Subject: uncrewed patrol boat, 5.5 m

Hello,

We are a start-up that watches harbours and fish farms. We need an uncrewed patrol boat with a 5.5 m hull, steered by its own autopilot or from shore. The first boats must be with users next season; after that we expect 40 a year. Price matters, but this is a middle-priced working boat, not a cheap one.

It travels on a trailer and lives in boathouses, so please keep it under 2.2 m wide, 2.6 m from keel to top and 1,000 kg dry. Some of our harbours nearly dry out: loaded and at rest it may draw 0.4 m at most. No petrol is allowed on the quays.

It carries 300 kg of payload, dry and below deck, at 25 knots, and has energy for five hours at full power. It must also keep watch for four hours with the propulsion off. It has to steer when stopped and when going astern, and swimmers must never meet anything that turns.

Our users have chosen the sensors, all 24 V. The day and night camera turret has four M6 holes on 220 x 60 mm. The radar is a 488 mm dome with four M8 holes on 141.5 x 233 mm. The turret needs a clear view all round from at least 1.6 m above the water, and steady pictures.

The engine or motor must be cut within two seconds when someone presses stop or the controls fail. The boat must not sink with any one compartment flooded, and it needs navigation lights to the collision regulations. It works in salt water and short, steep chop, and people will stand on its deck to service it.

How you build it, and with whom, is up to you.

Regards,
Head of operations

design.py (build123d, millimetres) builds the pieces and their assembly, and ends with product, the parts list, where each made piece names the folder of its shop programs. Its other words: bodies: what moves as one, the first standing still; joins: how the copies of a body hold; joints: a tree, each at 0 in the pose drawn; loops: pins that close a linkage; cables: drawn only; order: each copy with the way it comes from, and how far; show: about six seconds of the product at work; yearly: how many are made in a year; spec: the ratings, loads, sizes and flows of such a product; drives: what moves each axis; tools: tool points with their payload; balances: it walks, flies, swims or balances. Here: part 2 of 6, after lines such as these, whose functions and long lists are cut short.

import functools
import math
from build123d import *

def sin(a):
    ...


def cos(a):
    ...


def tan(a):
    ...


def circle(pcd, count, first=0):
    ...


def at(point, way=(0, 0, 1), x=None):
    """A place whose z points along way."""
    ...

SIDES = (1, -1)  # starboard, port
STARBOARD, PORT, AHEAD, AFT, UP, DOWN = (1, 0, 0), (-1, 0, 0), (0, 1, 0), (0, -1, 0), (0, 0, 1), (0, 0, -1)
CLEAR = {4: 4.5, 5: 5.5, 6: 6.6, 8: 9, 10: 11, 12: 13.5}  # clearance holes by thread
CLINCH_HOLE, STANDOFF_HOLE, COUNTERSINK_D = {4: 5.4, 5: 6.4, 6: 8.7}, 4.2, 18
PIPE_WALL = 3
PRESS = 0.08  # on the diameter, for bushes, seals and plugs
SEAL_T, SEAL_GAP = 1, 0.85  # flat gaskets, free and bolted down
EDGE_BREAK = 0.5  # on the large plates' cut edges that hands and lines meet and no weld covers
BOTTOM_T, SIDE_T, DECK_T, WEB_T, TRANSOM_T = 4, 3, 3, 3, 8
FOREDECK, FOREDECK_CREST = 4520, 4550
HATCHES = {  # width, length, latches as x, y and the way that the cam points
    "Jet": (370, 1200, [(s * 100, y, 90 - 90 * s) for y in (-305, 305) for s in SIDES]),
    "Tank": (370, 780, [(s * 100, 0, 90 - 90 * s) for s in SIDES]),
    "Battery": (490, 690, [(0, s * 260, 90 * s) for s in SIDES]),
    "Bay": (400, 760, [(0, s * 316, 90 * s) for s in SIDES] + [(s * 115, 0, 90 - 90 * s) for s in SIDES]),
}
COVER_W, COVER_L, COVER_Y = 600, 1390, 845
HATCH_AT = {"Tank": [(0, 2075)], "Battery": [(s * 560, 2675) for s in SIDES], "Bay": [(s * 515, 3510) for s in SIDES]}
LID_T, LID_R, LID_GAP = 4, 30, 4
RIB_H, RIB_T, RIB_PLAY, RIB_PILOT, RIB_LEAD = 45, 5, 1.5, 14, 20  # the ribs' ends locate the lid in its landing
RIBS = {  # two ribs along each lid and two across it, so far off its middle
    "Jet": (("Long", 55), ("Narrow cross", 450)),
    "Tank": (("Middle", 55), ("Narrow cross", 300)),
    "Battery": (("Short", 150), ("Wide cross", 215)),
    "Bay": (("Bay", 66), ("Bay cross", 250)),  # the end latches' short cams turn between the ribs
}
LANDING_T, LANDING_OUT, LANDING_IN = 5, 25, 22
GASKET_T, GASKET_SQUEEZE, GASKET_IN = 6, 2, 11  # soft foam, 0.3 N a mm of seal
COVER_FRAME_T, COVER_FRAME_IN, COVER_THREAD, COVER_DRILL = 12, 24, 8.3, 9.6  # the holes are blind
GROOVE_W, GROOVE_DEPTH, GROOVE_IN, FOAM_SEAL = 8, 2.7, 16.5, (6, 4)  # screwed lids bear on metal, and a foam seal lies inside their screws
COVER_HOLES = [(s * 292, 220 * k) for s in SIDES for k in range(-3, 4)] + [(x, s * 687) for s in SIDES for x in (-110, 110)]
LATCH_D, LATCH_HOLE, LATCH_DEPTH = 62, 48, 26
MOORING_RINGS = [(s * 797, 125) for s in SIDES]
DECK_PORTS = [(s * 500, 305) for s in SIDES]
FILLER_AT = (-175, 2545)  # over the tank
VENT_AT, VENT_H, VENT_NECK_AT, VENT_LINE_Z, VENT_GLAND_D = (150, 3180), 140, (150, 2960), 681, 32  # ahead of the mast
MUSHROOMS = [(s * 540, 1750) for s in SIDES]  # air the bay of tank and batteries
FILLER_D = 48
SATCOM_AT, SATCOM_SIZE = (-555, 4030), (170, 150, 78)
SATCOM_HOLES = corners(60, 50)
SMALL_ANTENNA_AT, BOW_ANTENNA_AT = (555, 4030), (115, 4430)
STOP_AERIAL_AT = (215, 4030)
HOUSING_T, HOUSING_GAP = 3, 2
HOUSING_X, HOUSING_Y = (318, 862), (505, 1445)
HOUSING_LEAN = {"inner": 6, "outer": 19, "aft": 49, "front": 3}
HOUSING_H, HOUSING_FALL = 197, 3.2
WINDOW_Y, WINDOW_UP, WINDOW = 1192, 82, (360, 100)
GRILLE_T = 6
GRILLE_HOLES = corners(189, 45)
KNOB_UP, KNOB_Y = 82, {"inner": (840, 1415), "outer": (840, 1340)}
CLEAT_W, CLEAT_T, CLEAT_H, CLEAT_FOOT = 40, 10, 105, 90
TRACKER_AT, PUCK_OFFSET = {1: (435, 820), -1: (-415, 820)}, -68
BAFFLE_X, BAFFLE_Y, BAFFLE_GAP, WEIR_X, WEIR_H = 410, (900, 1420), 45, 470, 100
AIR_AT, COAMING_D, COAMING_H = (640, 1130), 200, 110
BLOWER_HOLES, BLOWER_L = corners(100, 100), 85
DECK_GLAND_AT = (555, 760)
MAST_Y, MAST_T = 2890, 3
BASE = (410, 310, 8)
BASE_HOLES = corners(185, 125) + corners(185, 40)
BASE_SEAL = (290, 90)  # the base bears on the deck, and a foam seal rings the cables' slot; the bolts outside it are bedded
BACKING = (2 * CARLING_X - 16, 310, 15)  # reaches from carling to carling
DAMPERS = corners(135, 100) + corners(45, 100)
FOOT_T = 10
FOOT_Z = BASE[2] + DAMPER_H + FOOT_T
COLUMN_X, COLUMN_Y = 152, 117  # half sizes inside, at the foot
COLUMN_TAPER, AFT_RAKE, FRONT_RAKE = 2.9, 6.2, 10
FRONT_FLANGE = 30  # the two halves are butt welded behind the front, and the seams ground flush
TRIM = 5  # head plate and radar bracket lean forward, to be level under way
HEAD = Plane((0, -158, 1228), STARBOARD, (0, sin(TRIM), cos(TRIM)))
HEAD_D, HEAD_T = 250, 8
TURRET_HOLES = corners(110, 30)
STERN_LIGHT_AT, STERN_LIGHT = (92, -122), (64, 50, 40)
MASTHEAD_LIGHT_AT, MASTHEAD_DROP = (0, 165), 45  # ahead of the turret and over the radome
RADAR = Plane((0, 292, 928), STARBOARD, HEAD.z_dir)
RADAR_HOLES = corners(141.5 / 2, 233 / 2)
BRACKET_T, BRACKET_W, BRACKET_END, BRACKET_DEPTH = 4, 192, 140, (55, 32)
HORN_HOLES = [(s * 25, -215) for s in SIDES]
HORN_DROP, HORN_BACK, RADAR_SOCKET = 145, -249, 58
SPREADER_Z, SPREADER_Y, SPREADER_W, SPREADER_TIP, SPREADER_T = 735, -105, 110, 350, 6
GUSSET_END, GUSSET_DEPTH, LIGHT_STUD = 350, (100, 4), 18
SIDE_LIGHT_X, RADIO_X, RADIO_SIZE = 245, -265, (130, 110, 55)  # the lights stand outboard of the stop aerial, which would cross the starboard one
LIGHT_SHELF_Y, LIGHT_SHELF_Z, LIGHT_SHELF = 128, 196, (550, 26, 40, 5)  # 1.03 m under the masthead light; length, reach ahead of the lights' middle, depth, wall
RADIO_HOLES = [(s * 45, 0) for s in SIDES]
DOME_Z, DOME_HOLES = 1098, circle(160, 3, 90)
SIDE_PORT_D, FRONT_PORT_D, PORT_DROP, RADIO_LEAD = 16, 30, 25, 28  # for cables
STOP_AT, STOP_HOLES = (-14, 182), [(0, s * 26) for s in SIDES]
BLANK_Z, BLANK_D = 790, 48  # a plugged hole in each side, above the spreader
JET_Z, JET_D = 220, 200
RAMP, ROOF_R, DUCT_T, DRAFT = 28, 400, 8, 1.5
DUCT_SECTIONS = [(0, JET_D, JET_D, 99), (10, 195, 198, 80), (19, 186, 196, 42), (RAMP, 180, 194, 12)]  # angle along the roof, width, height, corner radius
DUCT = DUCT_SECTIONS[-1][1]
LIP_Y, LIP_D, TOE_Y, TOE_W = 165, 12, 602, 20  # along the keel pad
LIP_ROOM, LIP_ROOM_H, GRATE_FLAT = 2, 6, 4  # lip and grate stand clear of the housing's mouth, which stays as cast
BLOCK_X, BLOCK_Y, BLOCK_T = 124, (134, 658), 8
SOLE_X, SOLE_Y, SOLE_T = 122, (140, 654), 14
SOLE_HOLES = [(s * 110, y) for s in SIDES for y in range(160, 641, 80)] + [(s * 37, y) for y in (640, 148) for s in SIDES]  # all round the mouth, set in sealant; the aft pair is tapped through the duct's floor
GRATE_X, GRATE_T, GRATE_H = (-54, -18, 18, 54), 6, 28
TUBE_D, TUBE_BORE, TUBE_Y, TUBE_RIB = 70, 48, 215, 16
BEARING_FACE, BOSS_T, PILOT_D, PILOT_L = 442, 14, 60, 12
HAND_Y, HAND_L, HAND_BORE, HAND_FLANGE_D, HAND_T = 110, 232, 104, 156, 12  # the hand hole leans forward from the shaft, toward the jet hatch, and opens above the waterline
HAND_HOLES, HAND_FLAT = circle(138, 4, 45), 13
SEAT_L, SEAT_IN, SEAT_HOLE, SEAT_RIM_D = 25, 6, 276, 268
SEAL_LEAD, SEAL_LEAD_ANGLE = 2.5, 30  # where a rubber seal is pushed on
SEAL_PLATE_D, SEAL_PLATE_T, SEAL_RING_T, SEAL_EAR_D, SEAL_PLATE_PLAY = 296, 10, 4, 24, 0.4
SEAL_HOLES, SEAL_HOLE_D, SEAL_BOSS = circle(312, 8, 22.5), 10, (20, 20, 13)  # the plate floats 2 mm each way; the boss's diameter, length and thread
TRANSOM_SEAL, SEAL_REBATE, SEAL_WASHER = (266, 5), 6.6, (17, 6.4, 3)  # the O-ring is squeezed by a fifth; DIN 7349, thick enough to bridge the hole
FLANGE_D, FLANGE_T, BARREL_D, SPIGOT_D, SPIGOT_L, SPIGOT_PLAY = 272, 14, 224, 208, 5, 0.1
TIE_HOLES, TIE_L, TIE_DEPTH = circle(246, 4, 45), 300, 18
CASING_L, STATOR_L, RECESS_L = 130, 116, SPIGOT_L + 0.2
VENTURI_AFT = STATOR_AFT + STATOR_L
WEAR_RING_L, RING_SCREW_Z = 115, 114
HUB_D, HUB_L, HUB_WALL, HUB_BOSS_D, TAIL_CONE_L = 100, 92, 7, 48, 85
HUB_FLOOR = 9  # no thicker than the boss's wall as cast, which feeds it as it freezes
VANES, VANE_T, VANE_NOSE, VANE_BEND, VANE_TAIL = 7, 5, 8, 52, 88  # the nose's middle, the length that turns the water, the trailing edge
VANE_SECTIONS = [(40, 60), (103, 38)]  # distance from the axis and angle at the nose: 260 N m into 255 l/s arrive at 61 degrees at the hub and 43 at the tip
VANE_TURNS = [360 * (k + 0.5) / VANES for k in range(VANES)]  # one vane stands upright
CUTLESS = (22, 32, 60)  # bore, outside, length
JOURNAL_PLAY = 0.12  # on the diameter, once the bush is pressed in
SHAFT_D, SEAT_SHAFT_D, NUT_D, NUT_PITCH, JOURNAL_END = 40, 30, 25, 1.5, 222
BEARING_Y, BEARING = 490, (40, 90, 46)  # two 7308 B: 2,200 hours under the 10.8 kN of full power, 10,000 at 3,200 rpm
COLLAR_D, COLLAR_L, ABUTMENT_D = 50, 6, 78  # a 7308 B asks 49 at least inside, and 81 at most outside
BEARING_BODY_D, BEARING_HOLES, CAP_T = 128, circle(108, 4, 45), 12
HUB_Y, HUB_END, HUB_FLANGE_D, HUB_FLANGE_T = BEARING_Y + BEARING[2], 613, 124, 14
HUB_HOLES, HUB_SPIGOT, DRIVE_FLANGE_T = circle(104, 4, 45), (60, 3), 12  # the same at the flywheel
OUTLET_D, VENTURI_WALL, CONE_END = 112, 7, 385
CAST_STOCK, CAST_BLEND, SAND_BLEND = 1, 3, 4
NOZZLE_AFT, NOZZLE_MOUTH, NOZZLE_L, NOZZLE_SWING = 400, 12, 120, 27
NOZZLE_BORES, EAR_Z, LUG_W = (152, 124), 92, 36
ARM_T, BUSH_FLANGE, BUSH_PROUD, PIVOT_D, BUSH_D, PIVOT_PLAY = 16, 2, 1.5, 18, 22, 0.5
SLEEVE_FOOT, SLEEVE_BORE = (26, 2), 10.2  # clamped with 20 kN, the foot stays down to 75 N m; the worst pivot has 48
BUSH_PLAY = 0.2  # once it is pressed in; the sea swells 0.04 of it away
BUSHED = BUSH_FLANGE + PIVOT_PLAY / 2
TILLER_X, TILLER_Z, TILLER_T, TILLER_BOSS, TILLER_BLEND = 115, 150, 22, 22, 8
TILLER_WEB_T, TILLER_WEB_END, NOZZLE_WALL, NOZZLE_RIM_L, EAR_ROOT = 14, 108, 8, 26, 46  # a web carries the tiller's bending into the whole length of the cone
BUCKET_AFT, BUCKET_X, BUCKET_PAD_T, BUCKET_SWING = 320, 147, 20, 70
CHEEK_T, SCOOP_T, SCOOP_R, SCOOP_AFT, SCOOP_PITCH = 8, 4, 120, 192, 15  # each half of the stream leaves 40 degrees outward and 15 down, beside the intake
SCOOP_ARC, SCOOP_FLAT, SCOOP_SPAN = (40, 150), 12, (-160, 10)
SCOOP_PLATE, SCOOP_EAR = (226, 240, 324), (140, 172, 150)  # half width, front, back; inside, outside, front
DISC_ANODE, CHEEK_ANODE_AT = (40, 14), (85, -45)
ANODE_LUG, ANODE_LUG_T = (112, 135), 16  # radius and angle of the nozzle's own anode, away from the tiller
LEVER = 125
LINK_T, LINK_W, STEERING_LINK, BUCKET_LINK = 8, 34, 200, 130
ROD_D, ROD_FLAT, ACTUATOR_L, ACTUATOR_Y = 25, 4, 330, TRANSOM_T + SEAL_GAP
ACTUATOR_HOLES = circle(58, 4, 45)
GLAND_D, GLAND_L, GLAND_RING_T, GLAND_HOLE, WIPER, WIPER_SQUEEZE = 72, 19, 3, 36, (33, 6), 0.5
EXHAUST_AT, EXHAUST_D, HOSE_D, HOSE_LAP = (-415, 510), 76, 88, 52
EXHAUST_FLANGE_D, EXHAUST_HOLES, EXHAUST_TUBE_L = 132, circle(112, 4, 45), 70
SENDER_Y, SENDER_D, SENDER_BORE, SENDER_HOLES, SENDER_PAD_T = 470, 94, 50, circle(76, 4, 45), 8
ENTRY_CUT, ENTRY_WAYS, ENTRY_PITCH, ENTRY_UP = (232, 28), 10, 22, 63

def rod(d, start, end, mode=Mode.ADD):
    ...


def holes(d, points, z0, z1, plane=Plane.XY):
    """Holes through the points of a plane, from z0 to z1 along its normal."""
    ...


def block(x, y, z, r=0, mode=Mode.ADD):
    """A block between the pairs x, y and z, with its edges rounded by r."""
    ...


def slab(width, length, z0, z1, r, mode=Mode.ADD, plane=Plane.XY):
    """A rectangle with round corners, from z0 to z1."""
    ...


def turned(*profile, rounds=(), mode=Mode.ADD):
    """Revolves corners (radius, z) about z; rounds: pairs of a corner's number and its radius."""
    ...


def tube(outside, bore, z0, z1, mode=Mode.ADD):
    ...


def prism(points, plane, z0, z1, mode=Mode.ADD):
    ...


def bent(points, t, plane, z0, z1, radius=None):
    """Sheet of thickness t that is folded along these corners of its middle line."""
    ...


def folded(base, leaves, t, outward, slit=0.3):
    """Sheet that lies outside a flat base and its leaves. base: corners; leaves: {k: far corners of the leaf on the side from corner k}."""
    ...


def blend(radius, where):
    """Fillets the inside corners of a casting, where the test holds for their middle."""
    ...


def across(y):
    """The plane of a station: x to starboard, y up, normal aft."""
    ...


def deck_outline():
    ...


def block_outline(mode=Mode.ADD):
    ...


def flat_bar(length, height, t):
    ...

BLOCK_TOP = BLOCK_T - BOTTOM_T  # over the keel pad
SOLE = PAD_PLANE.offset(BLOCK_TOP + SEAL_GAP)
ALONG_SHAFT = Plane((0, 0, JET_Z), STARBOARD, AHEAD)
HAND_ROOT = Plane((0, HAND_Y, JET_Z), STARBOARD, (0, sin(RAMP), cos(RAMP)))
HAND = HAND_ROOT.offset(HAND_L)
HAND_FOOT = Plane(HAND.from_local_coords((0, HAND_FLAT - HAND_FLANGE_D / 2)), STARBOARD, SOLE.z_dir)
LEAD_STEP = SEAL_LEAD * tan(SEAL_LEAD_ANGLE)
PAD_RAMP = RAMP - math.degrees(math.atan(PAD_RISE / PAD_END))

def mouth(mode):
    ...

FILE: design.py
def make_intake_block():  # let into the keel pad; the intake housing is screwed to it from below
    with BuildPart() as part:
        with BuildSketch():
            block_outline()
            mouth(Mode.SUBTRACT)
        extrude(amount=BLOCK_T)
        with Locations(*[at((x, y, 0), DOWN) for x, y in SOLE_HOLES]):
            CounterSinkHole(CLEAR[8] / 2, COUNTERSINK_D / 2, BLOCK_T, 90)
    return part.part


def make_intake_gasket():
    with BuildPart() as part:
        with BuildSketch():
            block_outline()
            mouth(Mode.SUBTRACT)
        extrude(amount=SEAL_T)
        holes(CLEAR[8], SOLE_HOLES, 0, SEAL_T)
    return part.part


def make_duct_lip():  # the round nose of the mouth
    with BuildPart() as part:
        rod(LIP_D, (0, 0, -DUCT / 2), (0, 0, DUCT / 2))
    return part.part


TOE = [(TOE_Y, BLOCK_TOP), (TOE_Y + BLOCK_T / tan(PAD_RAMP), -BOTTOM_T), (TOE_Y + TOE_W, -BOTTOM_T), (TOE_Y + TOE_W, BLOCK_TOP)]
LIP_AT = (LIP_Y + LIP_D / 2, LIP_D / 2 - BOTTOM_T)


def make_duct_toe():  # carries the ramp on through the block
    with BuildPart() as part:
        prism(TOE, Plane.XY, -DUCT / 2, DUCT / 2)
    return part.part


def make_grate_bar():
    crest, top = LIP_D - BOTTOM_T, GRATE_H - BOTTOM_T
    with BuildPart() as part:
        with BuildSketch():
            Polygon((LIP_AT[0] + 3, -BOTTOM_T), TOE[1], TOE[0], (TOE_Y - GRATE_FLAT, BLOCK_TOP), (TOE_Y - 1.2 * GRATE_H / tan(PAD_RAMP), top), (LIP_Y + 100, top), (LIP_Y + 50, crest), (LIP_AT[0] + 3, crest), align=None)
            with Locations(LIP_AT):
                Circle(LIP_D / 2, mode=Mode.SUBTRACT)
        extrude(amount=GRATE_T / 2, both=True)
    return part.part


def duct_plane(angle):
    """Square to the roof, so far round its arc; the origin lies on the roof."""
    return Plane((0, ROOF_R * sin(angle), JET_Z + JET_D / 2 - ROOF_R * (1 - cos(angle))), STARBOARD, (0, -cos(angle), sin(angle)))


def duct(wall=0):
    """The water's way from the pump's eye to the mouth, or the wall round it, which has a ridge for draft."""
    sections = []
    with BuildPart(mode=Mode.PRIVATE) as part:
        for angle, width, height, corner in DUCT_SECTIONS:
            x, ridge = width / 2 + wall, (width / 2 + wall) * tan(DRAFT)
            with BuildSketch(duct_plane(angle), mode=Mode.PRIVATE) as section:
                Polygon((x, wall), *([(0, wall + ridge)] if wall else []), (-x, wall), (-x, -height - wall), *([(0, -height - wall - ridge)] if wall else []), (x, -height - wall), align=None)
                fillet([v for v in vertices() if abs(v.X) > 1], corner + wall)
            sections.append(section.sketch.face())
        loft(sections)
        extrude(sections[0], SEAT_L, AFT)
        extrude(sections[-1], 1.5 * ROOF_R, -duct_plane(RAMP).z_dir)
        split(bisect_by=SOLE)
    return part.part


def flange(plane, outside, neck, t):
    """A round flange that lies under a plane, its back coned for draft."""
    with BuildPart(mode=Mode.PRIVATE) as part:
        turned((0, 0), (0, -t - (outside - neck) / 12), (neck / 2, -t - (outside - neck) / 12), (outside / 2, -t), (outside / 2, 0))
    add(plane.location * part.part)


def sole(z0, z1):
    """The foot's outline, with draft on its ends."""
    (y0, y1), ridge = SOLE_Y, SOLE_X * tan(DRAFT)
    prism([(SOLE_X, y0), (SOLE_X, y1), (0, y1 + ridge), (-SOLE_X, y1), (-SOLE_X, y0), (0, y0 - ridge)], SOLE, z0, z1)


def gable(plane, half, z, mode=Mode.SUBTRACT):
    """All that lies over a ridged face, which stands z over the plane at x = half."""
    ridge = [(2 * half, z - half * tan(DRAFT)), (0, z + half * tan(DRAFT)), (-2 * half, z - half * tan(DRAFT))]
    prism([*ridge, (-2 * half, z + 100), (2 * half, z + 100)], Plane(plane.origin, STARBOARD, Vector(STARBOARD).cross(plane.z_dir)), -1000, 1000, mode)


SEAT, BOSS = Plane((0, -SEAT_L, JET_Z), STARBOARD, AFT), ALONG_SHAFT.offset(BEARING_FACE)


@functools.cache
def intake_body():
    with BuildPart() as part:
        sole(0, 2 * SOLE_T)
        gable(SOLE, SOLE_X, SOLE_T)
        add(duct(DUCT_T))
        blend(SAND_BLEND, lambda p: p.Y > LIP_Y + 40)  # wall on the sole
        flange(SEAT, FLANGE_D, JET_D, SEAT_L + SEAT_IN)
        rod(HAND_BORE + 2 * DUCT_T, HAND_ROOT.origin, HAND.origin)
        flange(HAND, HAND_FLANGE_D, HAND_BORE, HAND_T)
        blend(SAND_BLEND, lambda p: p.Z > JET_Z - JET_D / 2 - 20)  # pump flange and hand hole
        rod(TUBE_D, (0, TUBE_Y, JET_Z), BOSS.origin)
        prism([(TUBE_Y + 100, JET_Z), (BEARING_FACE - 2, JET_Z), (BEARING_FACE - 2, JET_Z - 62), (BEARING_FACE - 20, JET_Z - 68)], Plane.YZ, -TUBE_RIB / 2, TUBE_RIB / 2)
        blend(SAND_BLEND, lambda p: p.Z > JET_Z - TUBE_D / 2 and p.Y < BEARING_FACE - 80)  # shaft tube on the roof
        flange(BOSS, BEARING_BODY_D, TUBE_D - 2, BOSS_T)
        blend(SAND_BLEND, lambda p: p.Z > JET_Z and p.Y > BEARING_FACE - 40)  # bearing boss
        gable(HAND_FOOT, HAND_FLANGE_D / 2, 0)  # it stands on this flat while its sole is milled
    return part.part


@functools.cache
def intake_room():
    with BuildPart() as part:
        add(duct())
        rod(TUBE_BORE, (0, TUBE_Y, JET_Z), BOSS.origin)
        rod(HAND_BORE, HAND_ROOT.origin, HAND.origin)
        prism([(LIP_Y, 0), (LIP_Y + 40, 0), (LIP_Y + 40, 20), (LIP_Y, 20)], Plane(SOLE.origin, SOLE.y_dir, STARBOARD), -DUCT / 2, DUCT / 2)  # ends the floor bluntly behind the lip
        with BuildSketch(SOLE):  # pocket for the lip
            with Locations((0, LIP_AT[0])):
                Rectangle(DUCT + 2 * LIP_ROOM, LIP_D + 2 * LIP_ROOM)
        extrude(amount=LIP_ROOM_H)
    return part.part


def make_intake_housing():  # one casting carries the pump's recess and the bearing's pilot, which are bored in line
    with BuildPart() as part:
        add(intake_body())
        add(intake_room(), mode=Mode.SUBTRACT)
        holes(SPIGOT_D, [(0, 0)], -RECESS_L, 0, SEAT)
        holes(10, TIE_HOLES, -TIE_DEPTH - 3, 0, SEAT)
        holes(8.5, TIE_HOLES, -TIE_DEPTH - 6, 0, SEAT)
        rim, pilot = SEAT_RIM_D / 2, PILOT_D / 2
        with BuildPart(mode=Mode.PRIVATE) as track:  # the transom seal runs on the flange's rim
            turned((rim - LEAD_STEP, 0), (rim, -SEAL_LEAD), (rim, -SEAT_L - SEAT_IN - 1), (FLANGE_D, -SEAT_L - SEAT_IN - 1), (FLANGE_D, 0))
        with BuildPart(mode=Mode.PRIVATE) as bore:  # for the bearing housing's pilot and its O-ring
            turned((0, 0), (pilot + LEAD_STEP, 0), (pilot, -SEAL_LEAD), (pilot, -PILOT_L - 1), (0, -PILOT_L - 1))
        add(SEAT.location * track.part, mode=Mode.SUBTRACT)
        add(BOSS.location * bore.part, mode=Mode.SUBTRACT)
        holes(8, BEARING_HOLES, -BOSS_T - 4, 0, BOSS)
        holes(8, HAND_HOLES, -HAND_T - 4, 0, HAND)
        holes(8, SOLE_HOLES, 0, SOLE_T + 4, SOLE)
    return part.part


def make_hand_cover():  # its plug fills the hole down to the roof
    roof, wall, r = duct_plane(math.degrees(math.asin((HAND_Y + 0.7 * JET_D / 2 * tan(RAMP)) / ROOF_R))), 5, HAND_BORE / 2 - 1.5
    floor = Plane(HAND.offset(SEAL_GAP).to_local_coords(roof.origin), z_dir=roof.y_dir.rotate(Axis.X, RAMP))
    with BuildPart() as part:
        turned((0, -HAND_L), (r, -HAND_L), (r, 0), (HAND_FLANGE_D / 2, 0), (HAND_FLANGE_D / 2, HAND_T), (0, HAND_T))
        split(bisect_by=floor)
        add(Solid.make_cylinder(r - wall, HAND_L + HAND_T, Plane.XY.offset(-HAND_L)).split(floor.offset(wall)), mode=Mode.SUBTRACT)
        holes(CLEAR[8], HAND_HOLES, 0, HAND_T)
    return part.part


def eared_ring(bore, hole, t):
    """The seal plate's outline, which clears the rod glands."""
    with BuildSketch() as sketch:
        Circle(SEAL_PLATE_D / 2)
        with Locations(*SEAL_HOLES):
            Circle(SEAL_EAR_D / 2)
        fillet([v for v in vertices() if abs(math.hypot(v.X, v.Y) - SEAL_PLATE_D / 2) < 0.01 and abs(v.Y) > 1], 6)
        with Locations(*SEAL_HOLES):
            Circle(hole / 2, mode=Mode.SUBTRACT)
        Circle(bore / 2, mode=Mode.SUBTRACT)
    extrude(sketch.sketch, t)


SEAL_REBATE_D = TRANSOM_SEAL[0] + 2 * TRANSOM_SEAL[1]


def make_seal_plate():  # centres itself on the pump and is then screwed to the transom; the pump slides in its O-ring
    with BuildPart() as part:
        eared_ring(SEAT_RIM_D + SEAL_PLATE_PLAY, SEAL_HOLE_D, SEAL_PLATE_T)
        holes(SEAL_REBATE_D, [(0, 0)], SEAL_PLATE_T - SEAL_REBATE, SEAL_PLATE_T)
    return part.part


def make_seal_ring():  # shuts the O-ring in
    with BuildPart() as part:
        eared_ring(SEAT_RIM_D + 1, SEAL_HOLE_D, SEAL_RING_T)
    return part.part


def make_seal_gasket():
    with BuildPart() as part:
        eared_ring(SEAT_HOLE, CLEAR[6], SEAL_T)
    return part.part


# ================================================================ deck and hatches

DECK_HATCHES = [(name, place) for name, places in HATCH_AT.items() for place in places]
DECK_OPENINGS = [(COVER_W, COVER_L, (0, COVER_Y)), *((*HATCHES[name][:2], place) for name, place in DECK_HATCHES)]  # the lid's width and length, and its middle
DECK_RIMS = len(DECK_OPENINGS) + len(SIDES) + 1  # with the air ways and the mast's cable way; fittings fill the smaller holes
DECK_STUDS = [*((p, 20) for p in MOORING_RINGS), *((p, FILLER_D) for p in (FILLER_AT, VENT_AT, *DECK_PORTS, *MUSHROOMS)), *((p, 16) for p in (SMALL_ANTENNA_AT, BOW_ANTENNA_AT, STOP_AERIAL_AT)), (SATCOM_AT, 20),
              *(((s * DECK_GLAND_AT[0], DECK_GLAND_AT[1]), 20) for s in SIDES)]
BLOWER_BOLTS = [(s * AIR_AT[0] + x, AIR_AT[1] + y) for s in SIDES for x, y in BLOWER_HOLES]
SATCOM_BOLTS = [(SATCOM_AT[0] + x, SATCOM_AT[1] + y) for x, y in SATCOM_HOLES]


def round_rectangle(width, length, grown, mode=Mode.ADD):
    RectangleRounded(width + 2 * grown, length + 2 * grown, max(LID_R + grown, 8), mode=mode)


def rims(face, openings=0):
    """A plate's outline, and so many of its largest openings."""
    return face.wires().sort_by(SortBy.LENGTH, reverse=True)[:openings + 1]


def edges_broken(blank, openings=0):  # on both faces
    with BuildPart() as part:
        add(blank)
        chamfer([edge for face in faces().filter_by(Plane.XY) for wire in rims(face, openings) for edge in wire.edges()], EDGE_BREAK)
    return part.part


def deck_blank():
    with BuildPart() as part:
        with BuildSketch():
            add(deck_outline())
            Rectangle(3000, 2 * FOREDECK, mode=Mode.INTERSECT)
            for width, length, place in DECK_OPENINGS:
                with Locations(place):
                    round_rectangle(width, length, LID_GAP, Mode.SUBTRACT)
            with Locations((0, MAST_Y)):
                RectangleRounded(*ENTRY_CUT, 6, mode=Mode.SUBTRACT)
                with Locations(*BASE_HOLES):
                    Circle(CLEAR[10] / 2, mode=Mode.SUBTRACT)
            with Locations(*[(s * AIR_AT[0], AIR_AT[1]) for s in SIDES]):
                Circle(COAMING_D / 2 - 5, mode=Mode.SUBTRACT)
            with Locations(*BLOWER_BOLTS, *SATCOM_BOLTS):
                Circle(CLEAR[5] / 2, mode=Mode.SUBTRACT)
            for place, d in DECK_STUDS:
                with Locations(place):
                    Circle(d / 2 + 0.25, mode=Mode.SUBTRACT)
        extrude(amount=DECK_T)
    return part.part


def make_deck():
    return edges_broken(deck_blank(), DECK_RIMS)


def band(width, length, out, inside, z0, z1, mode=Mode.ADD):
    """A band round a lid's outline, from out beyond its edge to inside within it."""
    with BuildSketch(Plane.XY.offset(z0)) as sketch:
        round_rectangle(width, length, out)
        round_rectangle(width, length, -inside, Mode.SUBTRACT)
    extrude(sketch.sketch, z1 - z0, mode=mode)


def ring(width, length, out, inside, t):
    with BuildPart() as part:
        band(width, length, out, inside, 0, t)
    return part.part


def seal_groove(width, length, top):
    band(width, length, GROOVE_W / 2 - GROOVE_IN, GROOVE_IN + GROOVE_W / 2, top - GROOVE_DEPTH, top, Mode.SUBTRACT)


def groove_seal(width, length):
    return ring(width, length, FOAM_SEAL[0] / 2 - GROOVE_IN, GROOVE_IN + FOAM_SEAL[0] / 2, FOAM_SEAL[1])


def landing(name):
    return ring(*HATCHES[name][:2], LANDING_OUT, LANDING_IN, LANDING_T)


def gasket(name):
    return ring(*HATCHES[name][:2], LID_GAP - 1, GASKET_IN, GASKET_T)


def lid_blank(name):
    width, length, latches = HATCHES[name]
    with BuildPart() as part:
        with BuildSketch():
            round_rectangle(width, length, 0)
            with Locations(*[latch[:2] for latch in latches]):
                Circle(LATCH_HOLE / 2 + 0.25, mode=Mode.SUBTRACT)
        extrude(amount=LID_T)
    return part.part


def make_jet_landing():
    return landing("Jet")


def make_tank_landing():
    return landing("Tank")


def make_battery_landing():
    return landing("Battery")


def make_bay_landing():
    return landing("Bay")


def make_jet_gasket():
    return gasket("Jet")


def make_tank_gasket():
    return gasket("Tank")


def make_battery_gasket():
    return gasket("Battery")


def make_bay_gasket():
    return gasket("Bay")


def make_jet_hatch():
    return edges_broken(lid_blank("Jet"))


def make_tank_hatch():
    return edges_broken(lid_blank("Tank"))


def make_battery_hatch():
    return edges_broken(lid_blank("Battery"))


def make_bay_hatch():
    return edges_broken(lid_blank("Bay"))


def rib(name, crosswise):  # halved into the two ribs that it crosses
    half, crossing = HATCHES[name][not crosswise] / 2 - LANDING_IN - RIB_PLAY, RIBS[name][not crosswise][1]
    side = [(half, 0), (half, RIB_PILOT), (half - RIB_LEAD, RIB_H)]
    with BuildPart() as part:
        with BuildSketch():
            Polygon(*side, *((-x, y) for x, y in side[::-1]), align=None)
            with Locations(*[(s * crossing, RIB_H * crosswise) for s in SIDES]):
                Rectangle(RIB_T + 0.2, RIB_H, mode=Mode.SUBTRACT)
        extrude(amount=RIB_T / 2, both=True)
    return part.part


def make_long_rib():
    return rib("Jet", False)


def make_middle_rib():
    return rib("Tank", False)


def make_short_rib():
    return rib("Battery", False)


def make_bay_rib():
    return rib("Bay", False)


def make_narrow_cross_rib():
    return rib("Jet", True)


def make_wide_cross_rib():
    return rib("Battery", True)


def make_bay_cross_rib():
    return rib("Bay", True)


def make_cover_frame():
    top = COVER_FRAME_T
    with BuildPart() as part:
        band(COVER_W, COVER_L, LANDING_OUT, COVER_FRAME_IN, 0, top)
        seal_groove(COVER_W, COVER_L, top)
        holes(5, COVER_HOLES, top - COVER_THREAD, top)
        holes(4.2, COVER_HOLES, top - COVER_DRILL, top)
    return part.part


def make_cover_gasket():
    return groove_seal(COVER_W, COVER_L)


def cover_blank():
    with BuildPart() as part:
        with BuildSketch():
            round_rectangle(COVER_W, COVER_L, 0)
            round_rectangle(*HATCHES["Jet"][:2], LID_GAP, Mode.SUBTRACT)
            with Locations(*COVER_HOLES):
                Circle(CLEAR[5] / 2, mode=Mode.SUBTRACT)
        extrude(amount=DECK_T)
    return part.part


def make_engine_cover():  # comes off for lifting the engine out
    return edges_broken(cover_blank(), 1)


def make_mast_backing():
    with BuildPart() as part:
        slab(*BACKING[:2], 0, BACKING[2], 20)
        slab(*ENTRY_CUT, 0, BACKING[2], 8, Mode.SUBTRACT)
        holes(10, BASE_HOLES, 0, BACKING[2])
    return part.part


def make_ring_doubler():
    with BuildPart() as part:
        slab(130, 130, 0, LANDING_T, 15)
        holes(20.5, [(0, 0)], 0, LANDING_T)
    return part.part


def make_coaming():
    with BuildPart() as part:
        tube(COAMING_D, COAMING_D - 2 * PIPE_WALL, 0, COAMING_H)
    return part.part


def make_weir():  # spray baffle on the deck
    return flat_bar(BAFFLE_Y[1] - BAFFLE_Y[0], WEIR_H, WEB_T)


# ---------------------------------------------------------------- air housings


def housing_wall(name, y, up, side=1):
    """The plane on the inside of a side wall, so far up its slope; its normal points out."""
    lean, out = HOUSING_LEAN[name], -1 if name == "inner" else 1
    x = HOUSING_X[out > 0] - out * up * sin(lean)
    return Plane((side * x, y, up * cos(lean)), (0, side * out, 0), (side * out * cos(lean), 0, sin(lean)))


HOUSING_BROW = HOUSING_Y[0] + HOUSING_H * tan(HOUSING_LEAN["aft"])


def housing_top(x, y):
    return Plane((x, y, HOUSING_H - (y - HOUSING_BROW) * tan(HOUSING_FALL)), STARBOARD, (0, sin(HOUSING_FALL), cos(HOUSING_FALL)))

def housing_shell(side):
    def corner(outer, front, z):
        x = HOUSING_X[1] - z * tan(HOUSING_LEAN["outer"]) if outer else HOUSING_X[0] + z * tan(HOUSING_LEAN["inner"])
        return side * x, HOUSING_Y[1] - z * tan(HOUSING_LEAN["front"]) if front else HOUSING_Y[0] + z * tan(HOUSING_LEAN["aft"]), z

    front_h = (HOUSING_H - (HOUSING_Y[1] - HOUSING_BROW) * tan(HOUSING_FALL)) / (1 - tan(HOUSING_LEAN["front"]) * tan(HOUSING_FALL))
    plan = [(0, 0), (1, 0), (1, 1), (0, 1)]
    top, rim = [corner(*p, front_h if p[1] else HOUSING_H) for p in plan], [corner(*p, HOUSING_GAP) for p in plan]
    window = housing_wall("inner", WINDOW_Y, WINDOW_UP, side)
    with BuildPart() as part:
        folded(top, {k: (rim[k], rim[(k + 1) % 4]) for k in range(4)}, HOUSING_T, UP)  # the four corners are welded shut
        slab(*WINDOW, -1, HOUSING_T + 1, 6, Mode.SUBTRACT, window)
        holes(CLEAR[4], GRILLE_HOLES, -1, HOUSING_T + 1, window)
        for name, stations in KNOB_Y.items():
            for y in stations:
                holes(CLEAR[8], [(0, 0)], -1, HOUSING_T + 1, housing_wall(name, y, KNOB_UP, side))
        holes(16.5, [(0, 0), (PUCK_OFFSET, 0)], -1, HOUSING_T + 1, housing_top(*TRACKER_AT[side]))
    return part.part


def outer_walls(shell):
    """The outer faces of a housing's four walls, which all lean in."""
    return [face for face in shell.faces().filter_by(GeomType.PLANE) if face.area > HOUSING_H**2 and 0 < face.normal_at().Z < 0.9]


def housing(side):  # it is lifted off by its rim
    with BuildPart() as part:
        add(housing_shell(side))
        rim = [edge for edge in edges() if max(v.Z for v in edge.vertices()) < HOUSING_GAP + HOUSING_T and edge.length > 2 * HOUSING_T]
        window = max((wire for wall in outer_walls(solid()) for wire in wall.inner_wires()), key=lambda wire: wire.length)
        chamfer([*rim, *window.edges()], EDGE_BREAK)
    return part.part


def make_starboard_housing():
    return housing(1)


def make_port_housing():
    return housing(-1)


def make_baffle():  # hangs from the housing's top
    with BuildPart() as part:
        prism([(BAFFLE_Y[0], BAFFLE_GAP), (BAFFLE_Y[1], BAFFLE_GAP), *((y, housing_top(0, y).origin.Z) for y in BAFFLE_Y[::-1])], Plane.YZ, -WEB_T / 2, WEB_T / 2)
    return part.part


def make_grille():
    with BuildPart() as part:
        with BuildSketch():
            RectangleRounded(WINDOW[0] + 36, WINDOW[1] + 24, 6)
            with GridLocations(118, 18, 3, 5):
                SlotOverall(110, 11, mode=Mode.SUBTRACT)
            with Locations(*GRILLE_HOLES):
                Circle(2, mode=Mode.SUBTRACT)
        extrude(amount=-GRILLE_T)
    return part.part


def cleat(name):  # stands inside a housing's wall and takes a hand screw
    lean, middle = HOUSING_LEAN[name], -CLEAT_T / 2
    heel = CLEAT_T / 2 * tan(45 + lean / 2) - KNOB_UP
    with BuildPart() as part:
        bent([(CLEAT_H - KNOB_UP, middle), (heel, middle), (heel + CLEAT_FOOT * sin(lean), middle - CLEAT_FOOT * cos(lean))], CLEAT_T, Plane.YZ, -CLEAT_W / 2, CLEAT_W / 2)
        holes(8, [(0, 0)], -CLEAT_T, 0)
    return part.part


def make_inner_cleat():
    return cleat("inner")


def make_outer_cleat():
    return cleat("outer")


# ================================================================ mast


def column_x(z):
    return COLUMN_X - (z - FOOT_Z) * tan(COLUMN_TAPER)


def column_y(z, front):
    return (COLUMN_Y - (z - FOOT_Z) * tan(FRONT_RAKE)) if front else (-COLUMN_Y - (z - FOOT_Z) * tan(AFT_RAKE))


def column_corner(side, front, z):
    return Vector(side * column_x(z), column_y(z, front), z)


def column_meets(plane, front, below=0):
    """The height at which the column's front or back meets a plane."""
    foot, step = column_corner(1, front, 0), column_corner(1, front, 1) - column_corner(1, front, 0)
    return ((plane.origin - foot).dot(plane.z_dir) - below) / step.dot(plane.z_dir)


def column_seam(side):
    """Foot and head of the line on which the column's halves meet."""
    top = column_meets(HEAD, True, -FRONT_FLANGE * sin(TRIM))
    return [column_corner(side, True, z) - (0, FRONT_FLANGE, 0) for z in (FOOT_Z, top)]


def column_side(side, y, z):
    return Plane((side * column_x(z), y, z), (0, side, 0), (side * cos(COLUMN_TAPER), 0, sin(COLUMN_TAPER)))


DOME = Plane((0, column_y(DOME_Z, False), DOME_Z), STARBOARD, (0, -cos(AFT_RAKE), -sin(AFT_RAKE)))
STOP = column_side(-1, *STOP_AT)
RADIO_PORT = column_side(-1, SPREADER_Y + RADIO_LEAD, SPREADER_Z - PORT_DROP)  # cable hole under the spreader
FRONT_PORTS = [Plane((x, column_y(z, True), z), z_dir=(0, cos(FRONT_RAKE), sin(FRONT_RAKE)))
               for x, z in ((-1.5 * ENTRY_PITCH, column_meets(RADAR, True, -RADAR_SOCKET)), (0, column_meets(RADAR, True, HORN_DROP)))]  # for the radar's and the horn's cable
STERN_PORT = DOME.shift_origin(DOME.from_local_coords((72, 116, 0)))
MASTHEAD_PORT = Plane(column_corner(0, True, column_meets(HEAD, True, MASTHEAD_DROP)), z_dir=FRONT_PORTS[0].z_dir)
LIGHT_PORTS = [Plane(column_corner(0, True, LIGHT_SHELF_Z - LIGHT_SHELF[-1] - PORT_DROP) + (s * 3.5 * ENTRY_PITCH, 0, 0), z_dir=FRONT_PORTS[0].z_dir) for s in SIDES]  # under the light shelf
BLANK_PORTS = [column_side(side, SPREADER_Y, BLANK_Z) for side in SIDES]


def make_mast_column():
    low, back = FOOT_Z + 0.35, column_meets(HEAD, False)
    with BuildPart() as part:
        folded([column_corner(1, False, low), column_corner(1, False, back), column_corner(-1, False, back), column_corner(-1, False, low)],
               {0: column_seam(1), 2: column_seam(-1)[::-1]}, MAST_T, AFT)
        holes(CLINCH_HOLE[5], DOME_HOLES, -1, MAST_T + 1, DOME)
        holes(CLINCH_HOLE[4], STOP_HOLES, -1, MAST_T + 1, STOP)
        for plane in (DOME, STOP):
            holes(20, [(0, 0)], -1, MAST_T + 1, plane)
        for plane in (RADIO_PORT, STERN_PORT):
            holes(SIDE_PORT_D, [(0, 0)], -1, MAST_T + 1, plane)
        for plane in BLANK_PORTS:
            holes(BLANK_D, [(0, 0)], -1, MAST_T + 1, plane)
    return part.part


def make_mast_front():
    top = column_meets(HEAD, True, 0.8)
    with BuildPart() as part:
        folded([column_corner(s, True, z) for s, z in ((1, FOOT_Z), (1, top), (-1, top), (-1, FOOT_Z))], {0: column_seam(1), 2: column_seam(-1)[::-1]}, MAST_T, AHEAD)
        for plane in FRONT_PORTS:
            holes(FRONT_PORT_D, [(0, 0)], -1, MAST_T + 1, plane)
        for plane in (MASTHEAD_PORT, *LIGHT_PORTS):
            holes(SIDE_PORT_D, [(0, 0)], -1, MAST_T + 1, plane)
    return part.part


def make_mast_base():
    with BuildPart() as part:
        slab(*BASE[:2], 0, BASE[2], 20)
        slab(*ENTRY_CUT, 0, BASE[2], 6, Mode.SUBTRACT)
        seal_groove(*BASE_SEAL, GROOVE_DEPTH)
        holes(CLEAR[10], BASE_HOLES, 0, BASE[2])
        with Locations(*[at((x, y, 0), DOWN) for x, y in DAMPERS]):
            CounterSinkHole(CLEAR[8] / 2, COUNTERSINK_D / 2, BASE[2], 90)
    return part.part


def make_mast_gasket():
    return groove_seal(*BASE_SEAL)


def make_mast_foot():
    with BuildPart() as part:
        slab(2 * COLUMN_X + 20, 2 * COLUMN_Y + 20, -FOOT_T, 0, 6)
        slab(ENTRY_CUT[0], 70, -FOOT_T, 0, 20, Mode.SUBTRACT)
        holes(8, DAMPERS, -FOOT_T, 0)
    return part.part


def make_mast_head():
    with BuildPart() as part:
        with BuildSketch():
            Circle(HEAD_D / 2)
            with Locations(STERN_LIGHT_AT):
                RectangleRounded(70, 70, 12)
                Circle(6.25, mode=Mode.SUBTRACT)
            with Locations(MASTHEAD_LIGHT_AT):
                with Locations((0, -20)):
                    RectangleRounded(70, 100, 12)
                Circle(6.25, mode=Mode.SUBTRACT)
            Circle(35, mode=Mode.SUBTRACT)
            with Locations(*TURRET_HOLES):
                Circle(CLEAR[6] / 2, mode=Mode.SUBTRACT)
        extrude(amount=HEAD_T)
    return part.part


def column_outside(z):
    return column_x(z) + MAST_T / cos(COLUMN_TAPER)


def make_port_spreader():  # carries the radio
    top = SPREADER_Z + SPREADER_T
    with BuildPart() as part:
        block((-SPREADER_TIP, -column_outside(SPREADER_Z)), (SPREADER_Y - SPREADER_W / 2, SPREADER_Y + SPREADER_W / 2), (SPREADER_Z, top))
        holes(CLEAR[5], [(RADIO_X + x, SPREADER_Y + y) for x, y in RADIO_HOLES], SPREADER_Z, top)
        holes(14, [(RADIO_X, SPREADER_Y + RADIO_LEAD)], SPREADER_Z, top)
    return part.part


def make_spreader_gusset():
    deep, shallow = GUSSET_DEPTH
    with BuildPart() as part:
        prism([(column_outside(SPREADER_Z), 0), (column_outside(SPREADER_Z - deep), -deep), (GUSSET_END, -shallow), (GUSSET_END, 0)], across(0), -MAST_T / 2, MAST_T / 2)
    return part.part


def make_light_shelf():  # a length of angle for the side lights, sawn to the rake of the mast's front
    length, reach, depth, wall = LIGHT_SHELF
    top, low, edge, skin = LIGHT_SHELF_Z, LIGHT_SHELF_Z - wall, LIGHT_SHELF_Y + reach, MAST_T / cos(FRONT_RAKE)
    with BuildPart() as part:
        prism([(column_y(top, True) + skin, top), (edge, top), (edge, top - depth), (edge - wall, top - depth), (edge - wall, low), (column_y(low, True) + skin, low)], Plane.YZ, -length / 2, length / 2)
        holes(12.5, [(s * SIDE_LIGHT_X, LIGHT_SHELF_Y) for s in SIDES], low, top)
    return part.part


def make_radar_bracket():
    def root(side, drop):
        z = column_meets(RADAR, True, BRACKET_T + drop)
        return Vector(side * BRACKET_W / 2, column_y(z, True), z) + RADAR.y_dir * MAST_T / cos(FRONT_RAKE + TRIM)

    def tip(side, drop):
        return RADAR.from_local_coords((side * BRACKET_W / 2, BRACKET_END, -BRACKET_T - drop))

    deep, shallow = BRACKET_DEPTH
    with BuildPart() as part:
        folded([root(1, 0), tip(1, 0), tip(-1, 0), root(-1, 0)], {0: (root(1, deep), tip(1, shallow)), 2: (tip(-1, shallow), root(-1, deep))}, BRACKET_T, UP, 0)
        holes(10, RADAR_HOLES, -BRACKET_T, 0, RADAR)
        holes(CLEAR[6], HORN_HOLES, -BRACKET_T, 0, RADAR)
    return part.part


# ================================================================ waterjet; z runs aft, y up


def spigot():
    """Corners of the pilot that enters the piece ahead, from the bore outward."""
    r = (SPIGOT_D - SPIGOT_PLAY) / 2
    return [(JET_D / 2, -SPIGOT_L), (r - 0.5, -SPIGOT_L), (r, 0.5 - SPIGOT_L), (r, 0)]


def make_impeller_casing():
    floor = CASING_L - RECESS_L - WEAR_RING_L
    with BuildPart() as part:
        turned(*spigot(), (FLANGE_D / 2, 0), (FLANGE_D / 2, FLANGE_T), (BARREL_D / 2, FLANGE_T), (BARREL_D / 2, CASING_L), (SPIGOT_D / 2 + 0.5, CASING_L),
               (SPIGOT_D / 2, CASING_L - 0.5), (SPIGOT_D / 2, floor), (JET_D / 2, floor))
        holes(CLEAR[10], TIE_HOLES, 0, FLANGE_T)
        holes(6, [(0, RING_SCREW_Z)], -BARREL_D, BARREL_D, Plane.YZ)
    return part.part


RING_HOLE_D, RING_HOLE_Z = 6.5, RING_SCREW_Z - (CASING_L - RECESS_L - WEAR_RING_L)


def make_wear_ring():
    r = (SPIGOT_D + PRESS) / 2
    with BuildPart() as part:
        turned((JET_D / 2, 0), (r - 1, 0), (r, 1), (r, WEAR_RING_L), (JET_D / 2, WEAR_RING_L))
        holes(RING_HOLE_D, [(0, RING_HOLE_Z)], -BARREL_D, BARREL_D, Plane.YZ)  # two screws keep it from turning when the cold slackens it
    return part.part


def vane_arc(angle, off=0):
    """Nose, middle and end of the arc that turns the water to the axis, so far off the vane's middle line toward its back."""
    r = VANE_BEND / sin(angle)
    return [((r + off) * cos(a) - r * (1 + cos(angle)) / 2, VANE_NOSE + VANE_BEND - (r + off) * sin(a)) for a in (angle, angle / 2, 0)]


def vanes():
    """Twisted from hub to tip, with a round nose and a thinned tail."""
    sections = []
    for distance, angle in VANE_SECTIONS:
        back, hollow, (x, z) = vane_arc(angle, VANE_T / 2), vane_arc(angle, -VANE_T / 2), vane_arc(angle)[0]
        with BuildSketch(Plane.XZ.offset(distance), mode=Mode.PRIVATE) as section:
            with BuildLine():
                ThreePointArc(hollow[0], (x - VANE_T / 2 * sin(angle), z - VANE_T / 2 * cos(angle)), back[0])
                ThreePointArc(*back)
                Polyline(back[2], (back[2][0], VANE_TAIL), (back[2][0] - VANE_T / 2, VANE_TAIL), hollow[2])
                ThreePointArc(*hollow[::-1])
            make_face()
        sections.append(section.sketch.face().outer_wire())
    vane = Solid.make_loft(sections, ruled=True)
    add([vane.rotate(Axis.Z, turn) for turn in VANE_TURNS])


def tie_lugs(z0, z1):
    with BuildSketch(Plane.XY.offset(z0)) as sketch:
        with PolarLocations(BARREL_D / 2 + 3, len(TIE_HOLES), 45):
            SlotOverall(44, 28)
        Circle(BARREL_D / 2 - 2, mode=Mode.SUBTRACT)
    extrude(sketch.sketch, z1 - z0)


STATOR_RECESS = [(SPIGOT_D / 2 + 0.5, STATOR_L), (SPIGOT_D / 2, STATOR_L - 0.5), (SPIGOT_D / 2, STATOR_L - RECESS_L), (JET_D / 2, STATOR_L - RECESS_L)]
STATOR_BARREL = [*spigot(), (BARREL_D / 2, 0), (BARREL_D / 2, STATOR_L), *STATOR_RECESS]


def stator_body(ends, bore, back):
    """ends: corners of the barrel; back: height of the lugs' aft faces."""
    turned(*ends)
    tube(HUB_D, bore, 0, HUB_L)
    vanes()
    tie_lugs(STATOR_L - FLANGE_T, back)
    blend(CAST_BLEND, lambda p: math.hypot(p.X, p.Y) > BARREL_D / 2 - 1)
    blend(CAST_BLEND - 1, lambda p: 1 < p.Z < HUB_L - 1 and math.hypot(p.X, p.Y) < BARREL_D / 2 - 1)
    pocket = [(HUB_BOSS_D / 2, HUB_L), (HUB_BOSS_D / 2, HUB_FLOOR), (HUB_D / 2 - HUB_WALL, HUB_FLOOR), (HUB_D / 2 - HUB_WALL, HUB_L)]
    turned(*pocket, rounds=[(1, CAST_BLEND), (2, CAST_BLEND)], mode=Mode.SUBTRACT)


def make_stator():
    with BuildPart() as part:
        stator_body(STATOR_BARREL, CUTLESS[1], STATOR_L)
        holes(CLEAR[10], TIE_HOLES, 0, STATOR_L)
    return part.part


def make_tail_cone():
    r = (CUTLESS[1] + PRESS) / 2
    with BuildPart() as part:
        turned((6, -18), (r - 1, -18), (r, -17), (r, 0), (HUB_D / 2, 0), (HUB_D / 2, 4), (9, TAIL_CONE_L), (6, TAIL_CONE_L))  # the pilot is knurled; the bush's water leaves by the bore
    return part.part


ARM_Z = EAR_Z + SLEEVE_FOOT[1] + BUSHED
NOZZLE_PIVOT, BUCKET_PIVOT = NOZZLE_AFT - VENTURI_AFT, BUCKET_AFT - VENTURI_AFT


def lug(plane, pivot, root, z0, z1):
    """An arm from root to an eye at pivot; the plane's y runs along it."""
    with BuildSketch(plane.offset(z0)) as sketch:
        with Locations((0, pivot)):
            Circle(LUG_W / 2)
        with Locations((0, (pivot + root) / 2)):
            Rectangle(LUG_W, abs(pivot - root))
    extrude(sketch.sketch, z1 - z0, dir=plane.z_dir)


UPRIGHT_PIN, CROSS_PIN = Plane((0, 0, 0), PORT, AHEAD), Plane.YZ  # pins along y and along x, each with the jet's axis as its y


def venturi_bore():
    return [(JET_D / 2, FLANGE_T / 2), (OUTLET_D / 2, CONE_END - VENTURI_AFT), (OUTLET_D / 2, NOZZLE_PIVOT)]


def venturi_body():
    wall = OUTLET_D / 2 + VENTURI_WALL
    turned(*spigot(), (FLANGE_D / 2, 0), (FLANGE_D / 2, FLANGE_T), (JET_D / 2 + VENTURI_WALL - 2, FLANGE_T), (wall, CONE_END - VENTURI_AFT + 2), (wall, NOZZLE_PIVOT), *venturi_bore()[::-1], rounds=[(6, 4)])
    for side in SIDES:
        lug(UPRIGHT_PIN, NOZZLE_PIVOT, FLANGE_T + 10, side * (ARM_Z - CAST_STOCK), side * (ARM_Z + ARM_T))
        lug(CROSS_PIN, BUCKET_PIVOT, 0, side * (BUCKET_X - BUCKET_PAD_T), side * (BUCKET_X + CAST_STOCK))
        block((-LUG_W / 2, LUG_W / 2), sorted((side * (ARM_Z + 3), side * (ARM_Z + ARM_T))), (FLANGE_T - 1, FLANGE_T + 10))
    blend(CAST_BLEND, lambda p: p.Z > 1)


def make_venturi():
    with BuildPart() as part:
        venturi_body()
        holes(CLEAR[10], TIE_HOLES, 0, FLANGE_T)
        for side in SIDES:
            block((-LUG_W, LUG_W), sorted((side * (ARM_Z - 5), side * ARM_Z)), (NOZZLE_PIVOT - LUG_W / 2, NOZZLE_PIVOT + LUG_W), mode=Mode.SUBTRACT)  # faces for the bushes
            block(sorted((side * BUCKET_X, side * (BUCKET_X + 5))), (-LUG_W, LUG_W), (BUCKET_PIVOT - LUG_W / 2, BUCKET_PIVOT + LUG_W), mode=Mode.SUBTRACT)
            holes(BUSH_D, [(0, NOZZLE_PIVOT)], side * ARM_Z, side * (ARM_Z + ARM_T), UPRIGHT_PIN)
            holes(10, [(0, BUCKET_PIVOT)], side * (BUCKET_X - BUCKET_PAD_T), side * BUCKET_X, CROSS_PIN)
    return part.part


NOZZLE_ANODE_AT = circle(2 * ANODE_LUG[0], 1, ANODE_LUG[1])[0]


def nozzle_bore():
    return [(NOZZLE_BORES[0] / 2, NOZZLE_MOUTH), (NOZZLE_BORES[1] / 2, NOZZLE_L)]


def nozzle_body():
    mouth, tail, rim, back, low = NOZZLE_BORES[0] / 2, NOZZLE_BORES[1] / 2, EAR_Z - 2, NOZZLE_MOUTH + TILLER_T, TILLER_Z - TILLER_BOSS
    turned(*nozzle_bore(), (tail + NOZZLE_WALL, NOZZLE_L), (rim, NOZZLE_MOUTH + NOZZLE_RIM_L), (rim, NOZZLE_MOUTH))
    with BuildPart(mode=Mode.PRIVATE) as roots:  # the ears spread into the rim
        tube(2 * rim, 2 * mouth, -LUG_W / 2, NOZZLE_MOUTH)
        prism([(-EAR_ROOT, NOZZLE_MOUTH), (-LUG_W / 3, -LUG_W / 3), (LUG_W / 3, -LUG_W / 3), (EAR_ROOT, NOZZLE_MOUTH)], UPRIGHT_PIN, -EAR_Z, EAR_Z, Mode.INTERSECT)
    add(roots.part)
    for side in SIDES:
        lug(UPRIGHT_PIN, 0, NOZZLE_MOUTH + 14, side * (mouth + 0.5), side * EAR_Z)
    lug(Plane.XY.rotated((0, 0, ANODE_LUG[1] - 90)), ANODE_LUG[0], mouth + 6, NOZZLE_MOUTH, NOZZLE_MOUTH + ANODE_LUG_T)
    prism([(54, 100), (8, 84), (56, 60), (78, 26), (TILLER_X + LUG_W / 2, low - 14), (TILLER_X + LUG_W / 2, TILLER_Z - 2), (TILLER_X - LUG_W, TILLER_Z - 2)], Plane.XY, NOZZLE_MOUTH, back)  # tiller
    lug(Plane((TILLER_X, 0, 0), PORT, AHEAD), 0, back, low, TILLER_Z)
    eye = Vector(TILLER_X, TILLER_Z - TILLER_BOSS / 2)
    web = [(mouth + 3, back - 2), (eye.length - 8, back - 2), (tail + 5, TILLER_WEB_END)]
    prism(web, Plane((0, 0, 0), eye, eye.cross(Vector(UP))), -TILLER_WEB_T / 2, TILLER_WEB_T / 2)
    blend(TILLER_BLEND, lambda p: p.X > EAR_Z and abs(p.Y - low) + abs(p.Z - NOZZLE_MOUTH) < 0.01)  # under the tiller's eye
    blend(CAST_BLEND, lambda p: min(p.X, p.Y) > 0 and p.Z > back - 0.01)  # roots of tiller and web
    blend(CAST_BLEND, lambda p: p.X < -LUG_W and p.Y > 0 and p.Z > NOZZLE_MOUTH + 1)  # anode lug
    blend(CAST_BLEND / 2, lambda p: abs(p.X) < LUG_W / 2 + 0.1 and abs(p.Y) > EAR_Z - 6)  # ears


def make_steering_nozzle():
    with BuildPart() as part:
        nozzle_body()
        for side in SIDES:
            holes(10, [(0, 0)], side * (NOZZLE_BORES[0] / 2 - 1), side * EAR_Z, UPRIGHT_PIN)
        holes(10, [(-TILLER_X, 0)], TILLER_Z - TILLER_BOSS, TILLER_Z, UPRIGHT_PIN)
        holes(8, [NOZZLE_ANODE_AT], NOZZLE_MOUTH, NOZZLE_MOUTH + ANODE_LUG_T)
    return part.part


SCOOP_AT = (SCOOP_FLAT * sin(SCOOP_ARC[1]) - (SCOOP_R + SCOOP_T) * cos(SCOOP_ARC[1]), SCOOP_AFT)  # so that the two scoops meet in a splitter


def scoop_point(angle, on=0):
    """A point on the middle of a scoop's wall, and so far on outward along the tangent; x across, and y aft from the pivot."""
    r = SCOOP_R + SCOOP_T / 2
    return SCOOP_AT[0] + r * cos(angle) + on * sin(angle), SCOOP_AT[1] + r * sin(angle) - on * cos(angle)


def make_scoop():  # one of two: the helm shares the stream between them, which steers astern and at rest
    outlet, nose = SCOOP_ARC
    with BuildPart() as part:
        with BuildSketch():
            with BuildLine():
                Line(scoop_point(nose, -SCOOP_FLAT), scoop_point(nose))
                CenterArc(SCOOP_AT, SCOOP_R + SCOOP_T / 2, outlet, nose - outlet)
                Line(scoop_point(outlet), scoop_point(outlet, SCOOP_FLAT))
            trace(line_width=SCOOP_T)
        extrude(amount=(SCOOP_SPAN[1] - SCOOP_SPAN[0]) / 2, both=True)
    return part.part


def make_scoop_plate():  # closes the scoops above or below
    (half, front, back), (inside, outside, tip) = SCOOP_PLATE, SCOOP_EAR
    side = [(inside, front), (inside, tip), (outside, tip), (half, front), (half, front + 35), (outside - 10, back)]
    with BuildPart() as part:
        with BuildSketch():
            Polygon(*side, *((-x, y) for x, y in side[::-1]), align=None)
            fillet(vertices(), 8)
        extrude(amount=SCOOP_T)
    return part.part


LEVER_AT = (LEVER * cos(90 - BUCKET_SWING / 2 - SCOOP_PITCH), LEVER * sin(90 - BUCKET_SWING / 2 - SCOOP_PITCH))


def cheek(lever):
    """x runs aft along the scoop plates, and y up; the stream leaves through the jaw."""
    low, top, jaw, end = SCOOP_SPAN[0] - SCOOP_T, SCOOP_SPAN[1] + SCOOP_T, SCOOP_EAR[2] - 1, SCOOP_PLATE[2] - 10
    horn = [(LEVER_AT[0] + 16, LEVER_AT[1] + 17), (LEVER_AT[0] - 14, LEVER_AT[1] + 17)] if lever else []
    with BuildPart() as part:
        with BuildSketch():
            Polygon((-24, 20), (-24, -20), (jaw - 20, low - 30), (end, low - 10), (end, low), (jaw, low), (jaw, top), (end, top), (end, top + 10), (jaw + 10, top + 34), *horn, align=None)
            fillet(vertices().group_by(Axis.X)[0], 20)
            Circle(BUSH_D / 2, mode=Mode.SUBTRACT)
            with Locations(CHEEK_ANODE_AT):
                Circle(4, mode=Mode.SUBTRACT)
            if lever:
                with Locations(LEVER_AT):
                    Circle(5, mode=Mode.SUBTRACT)  # tapped, and locked by a thin nut
        extrude(amount=CHEEK_T)
    return part.part


def make_cheek():
    return cheek(False)


def make_lever_cheek():
    return cheek(True)


def link(length):
    with BuildPart() as part:
        with BuildSketch():
            with Locations((length / 2, 0)):
                SlotCenterToCenter(length, LINK_W)
            with Locations((0, 0), (length, 0)):
                Circle(BUSH_D / 2, mode=Mode.SUBTRACT)
        extrude(amount=LINK_T)
    return part.part


def make_steering_link():
    return link(STEERING_LINK)


def make_bucket_link():
    return link(BUCKET_LINK)


def bush(grip):
    r, bore, length = (BUSH_D + PRESS) / 2, (PIVOT_D + BUSH_PLAY + PRESS) / 2, grip + BUSH_PROUD
    with BuildPart() as part:
        turned((bore, -BUSH_FLANGE), (15, -BUSH_FLANGE), (15, 0), (r, 0), (r, length - 0.5), (r - 0.5, length), (bore, length))
    return part.part


def sleeve_length(grip):
    return grip + BUSH_FLANGE + BUSH_PROUD + PIVOT_PLAY


def sleeve(grip):  # a screw clamps it on its foot, and the bush runs on it
    (foot, t), r, bore, length = SLEEVE_FOOT, PIVOT_D / 2, SLEEVE_BORE / 2, sleeve_length(grip)
    with BuildPart() as part:
        turned((bore, -t), (foot / 2, -t), (foot / 2, 0), (r, 0), (r, length - 0.3), (r - 0.3, length), (bore, length))
    return part.part


def make_long_sleeve():
    return sleeve(ARM_T)


def make_short_sleeve():
    return sleeve(LINK_T)


def make_long_bush():
    return bush(ARM_T)


def make_short_bush():
    return bush(LINK_T)


def make_rod_gland():
    r, pilot, bore, seal = GLAND_D / 2, GLAND_HOLE / 2 - 0.3, ROD_D / 2 + 0.08, WIPER[0] / 2
    with BuildPart() as part:
        turned((bore, -TRANSOM_T), (pilot - 0.5, -TRANSOM_T), (pilot, -TRANSOM_T + 0.5), (pilot, 0), (r, 0), (r, GLAND_L - 1), (r - 1, GLAND_L),
               (seal + 0.5, GLAND_L), (seal, GLAND_L - 0.5), (seal, GLAND_L - WIPER[1]), (bore, GLAND_L - WIPER[1]))
        holes(CLEAR[6], ACTUATOR_HOLES, 0, GLAND_L)
    return part.part


def flat_ring(outside, bore, t, bolts, d):
    with BuildPart() as part:
        with BuildSketch():
            Circle(outside / 2)
            Circle(bore / 2, mode=Mode.SUBTRACT)
            with Locations(*bolts):
                Circle(d / 2, mode=Mode.SUBTRACT)
        extrude(amount=t)
    return part.part


def make_gland_ring():  # shuts the rod seal in, and spreads the screws' load on the plastic
    return flat_ring(GLAND_D, ROD_D + 2, GLAND_RING_T, ACTUATOR_HOLES, CLEAR[6])


def make_gland_gasket():  # one on each side of the transom, so that the screws lead no water in
    return flat_ring(GLAND_D, GLAND_HOLE, SEAL_T, ACTUATOR_HOLES, CLEAR[6])


def make_outlet_gasket():
    return flat_ring(EXHAUST_FLANGE_D, EXHAUST_D + 1, SEAL_T, EXHAUST_HOLES, CLEAR[6])


def make_hand_gasket():
    return flat_ring(HAND_FLANGE_D, HAND_BORE, SEAL_T, HAND_HOLES, CLEAR[8])


def make_sender_gasket():
    return flat_ring(SENDER_D, SENDER_BORE, SEAL_T, SENDER_HOLES, CLEAR[5])


# ---------------------------------------------------------------- shaft line; z runs forward, as the boat's y


def shaft_end(shoulder, seat_end, thread_end, way, lead=(0.5, 0.5)):
    """Corners from a shoulder out to the end of the lock nut's thread; lead: length and step of the shoulder's chamfer."""
    seat, thread, relief = SEAT_SHAFT_D / 2, NUT_D / 2, NUT_D / 2 - 1.25
    return [(SHAFT_D / 2, shoulder - way * lead[0]), (SHAFT_D / 2 - lead[1], shoulder), (seat, shoulder), (seat, seat_end - way), (seat - 1, seat_end), (relief, seat_end), (relief, seat_end + 3 * way),
            (thread, seat_end + 3 * way), (thread, thread_end - 1.25 * way), (relief, thread_end)]


JOURNAL_R = (CUTLESS[0] - PRESS - JOURNAL_PLAY) / 2
SHAFT_LEAD = (SEAL_LEAD, SEAL_LEAD * tan(20))  # for the face seal's rotor and the lip seal
COLLAR_Y, HUB_NUT_Y = BEARING_Y - COLLAR_L, HUB_END + HUB_SPIGOT[1]
SHAFT_FRONT = [*shaft_end(COLLAR_Y, HUB_NUT_Y - 3, HUB_NUT_Y + 12, 1, SHAFT_LEAD), (0, HUB_NUT_Y + 12)]
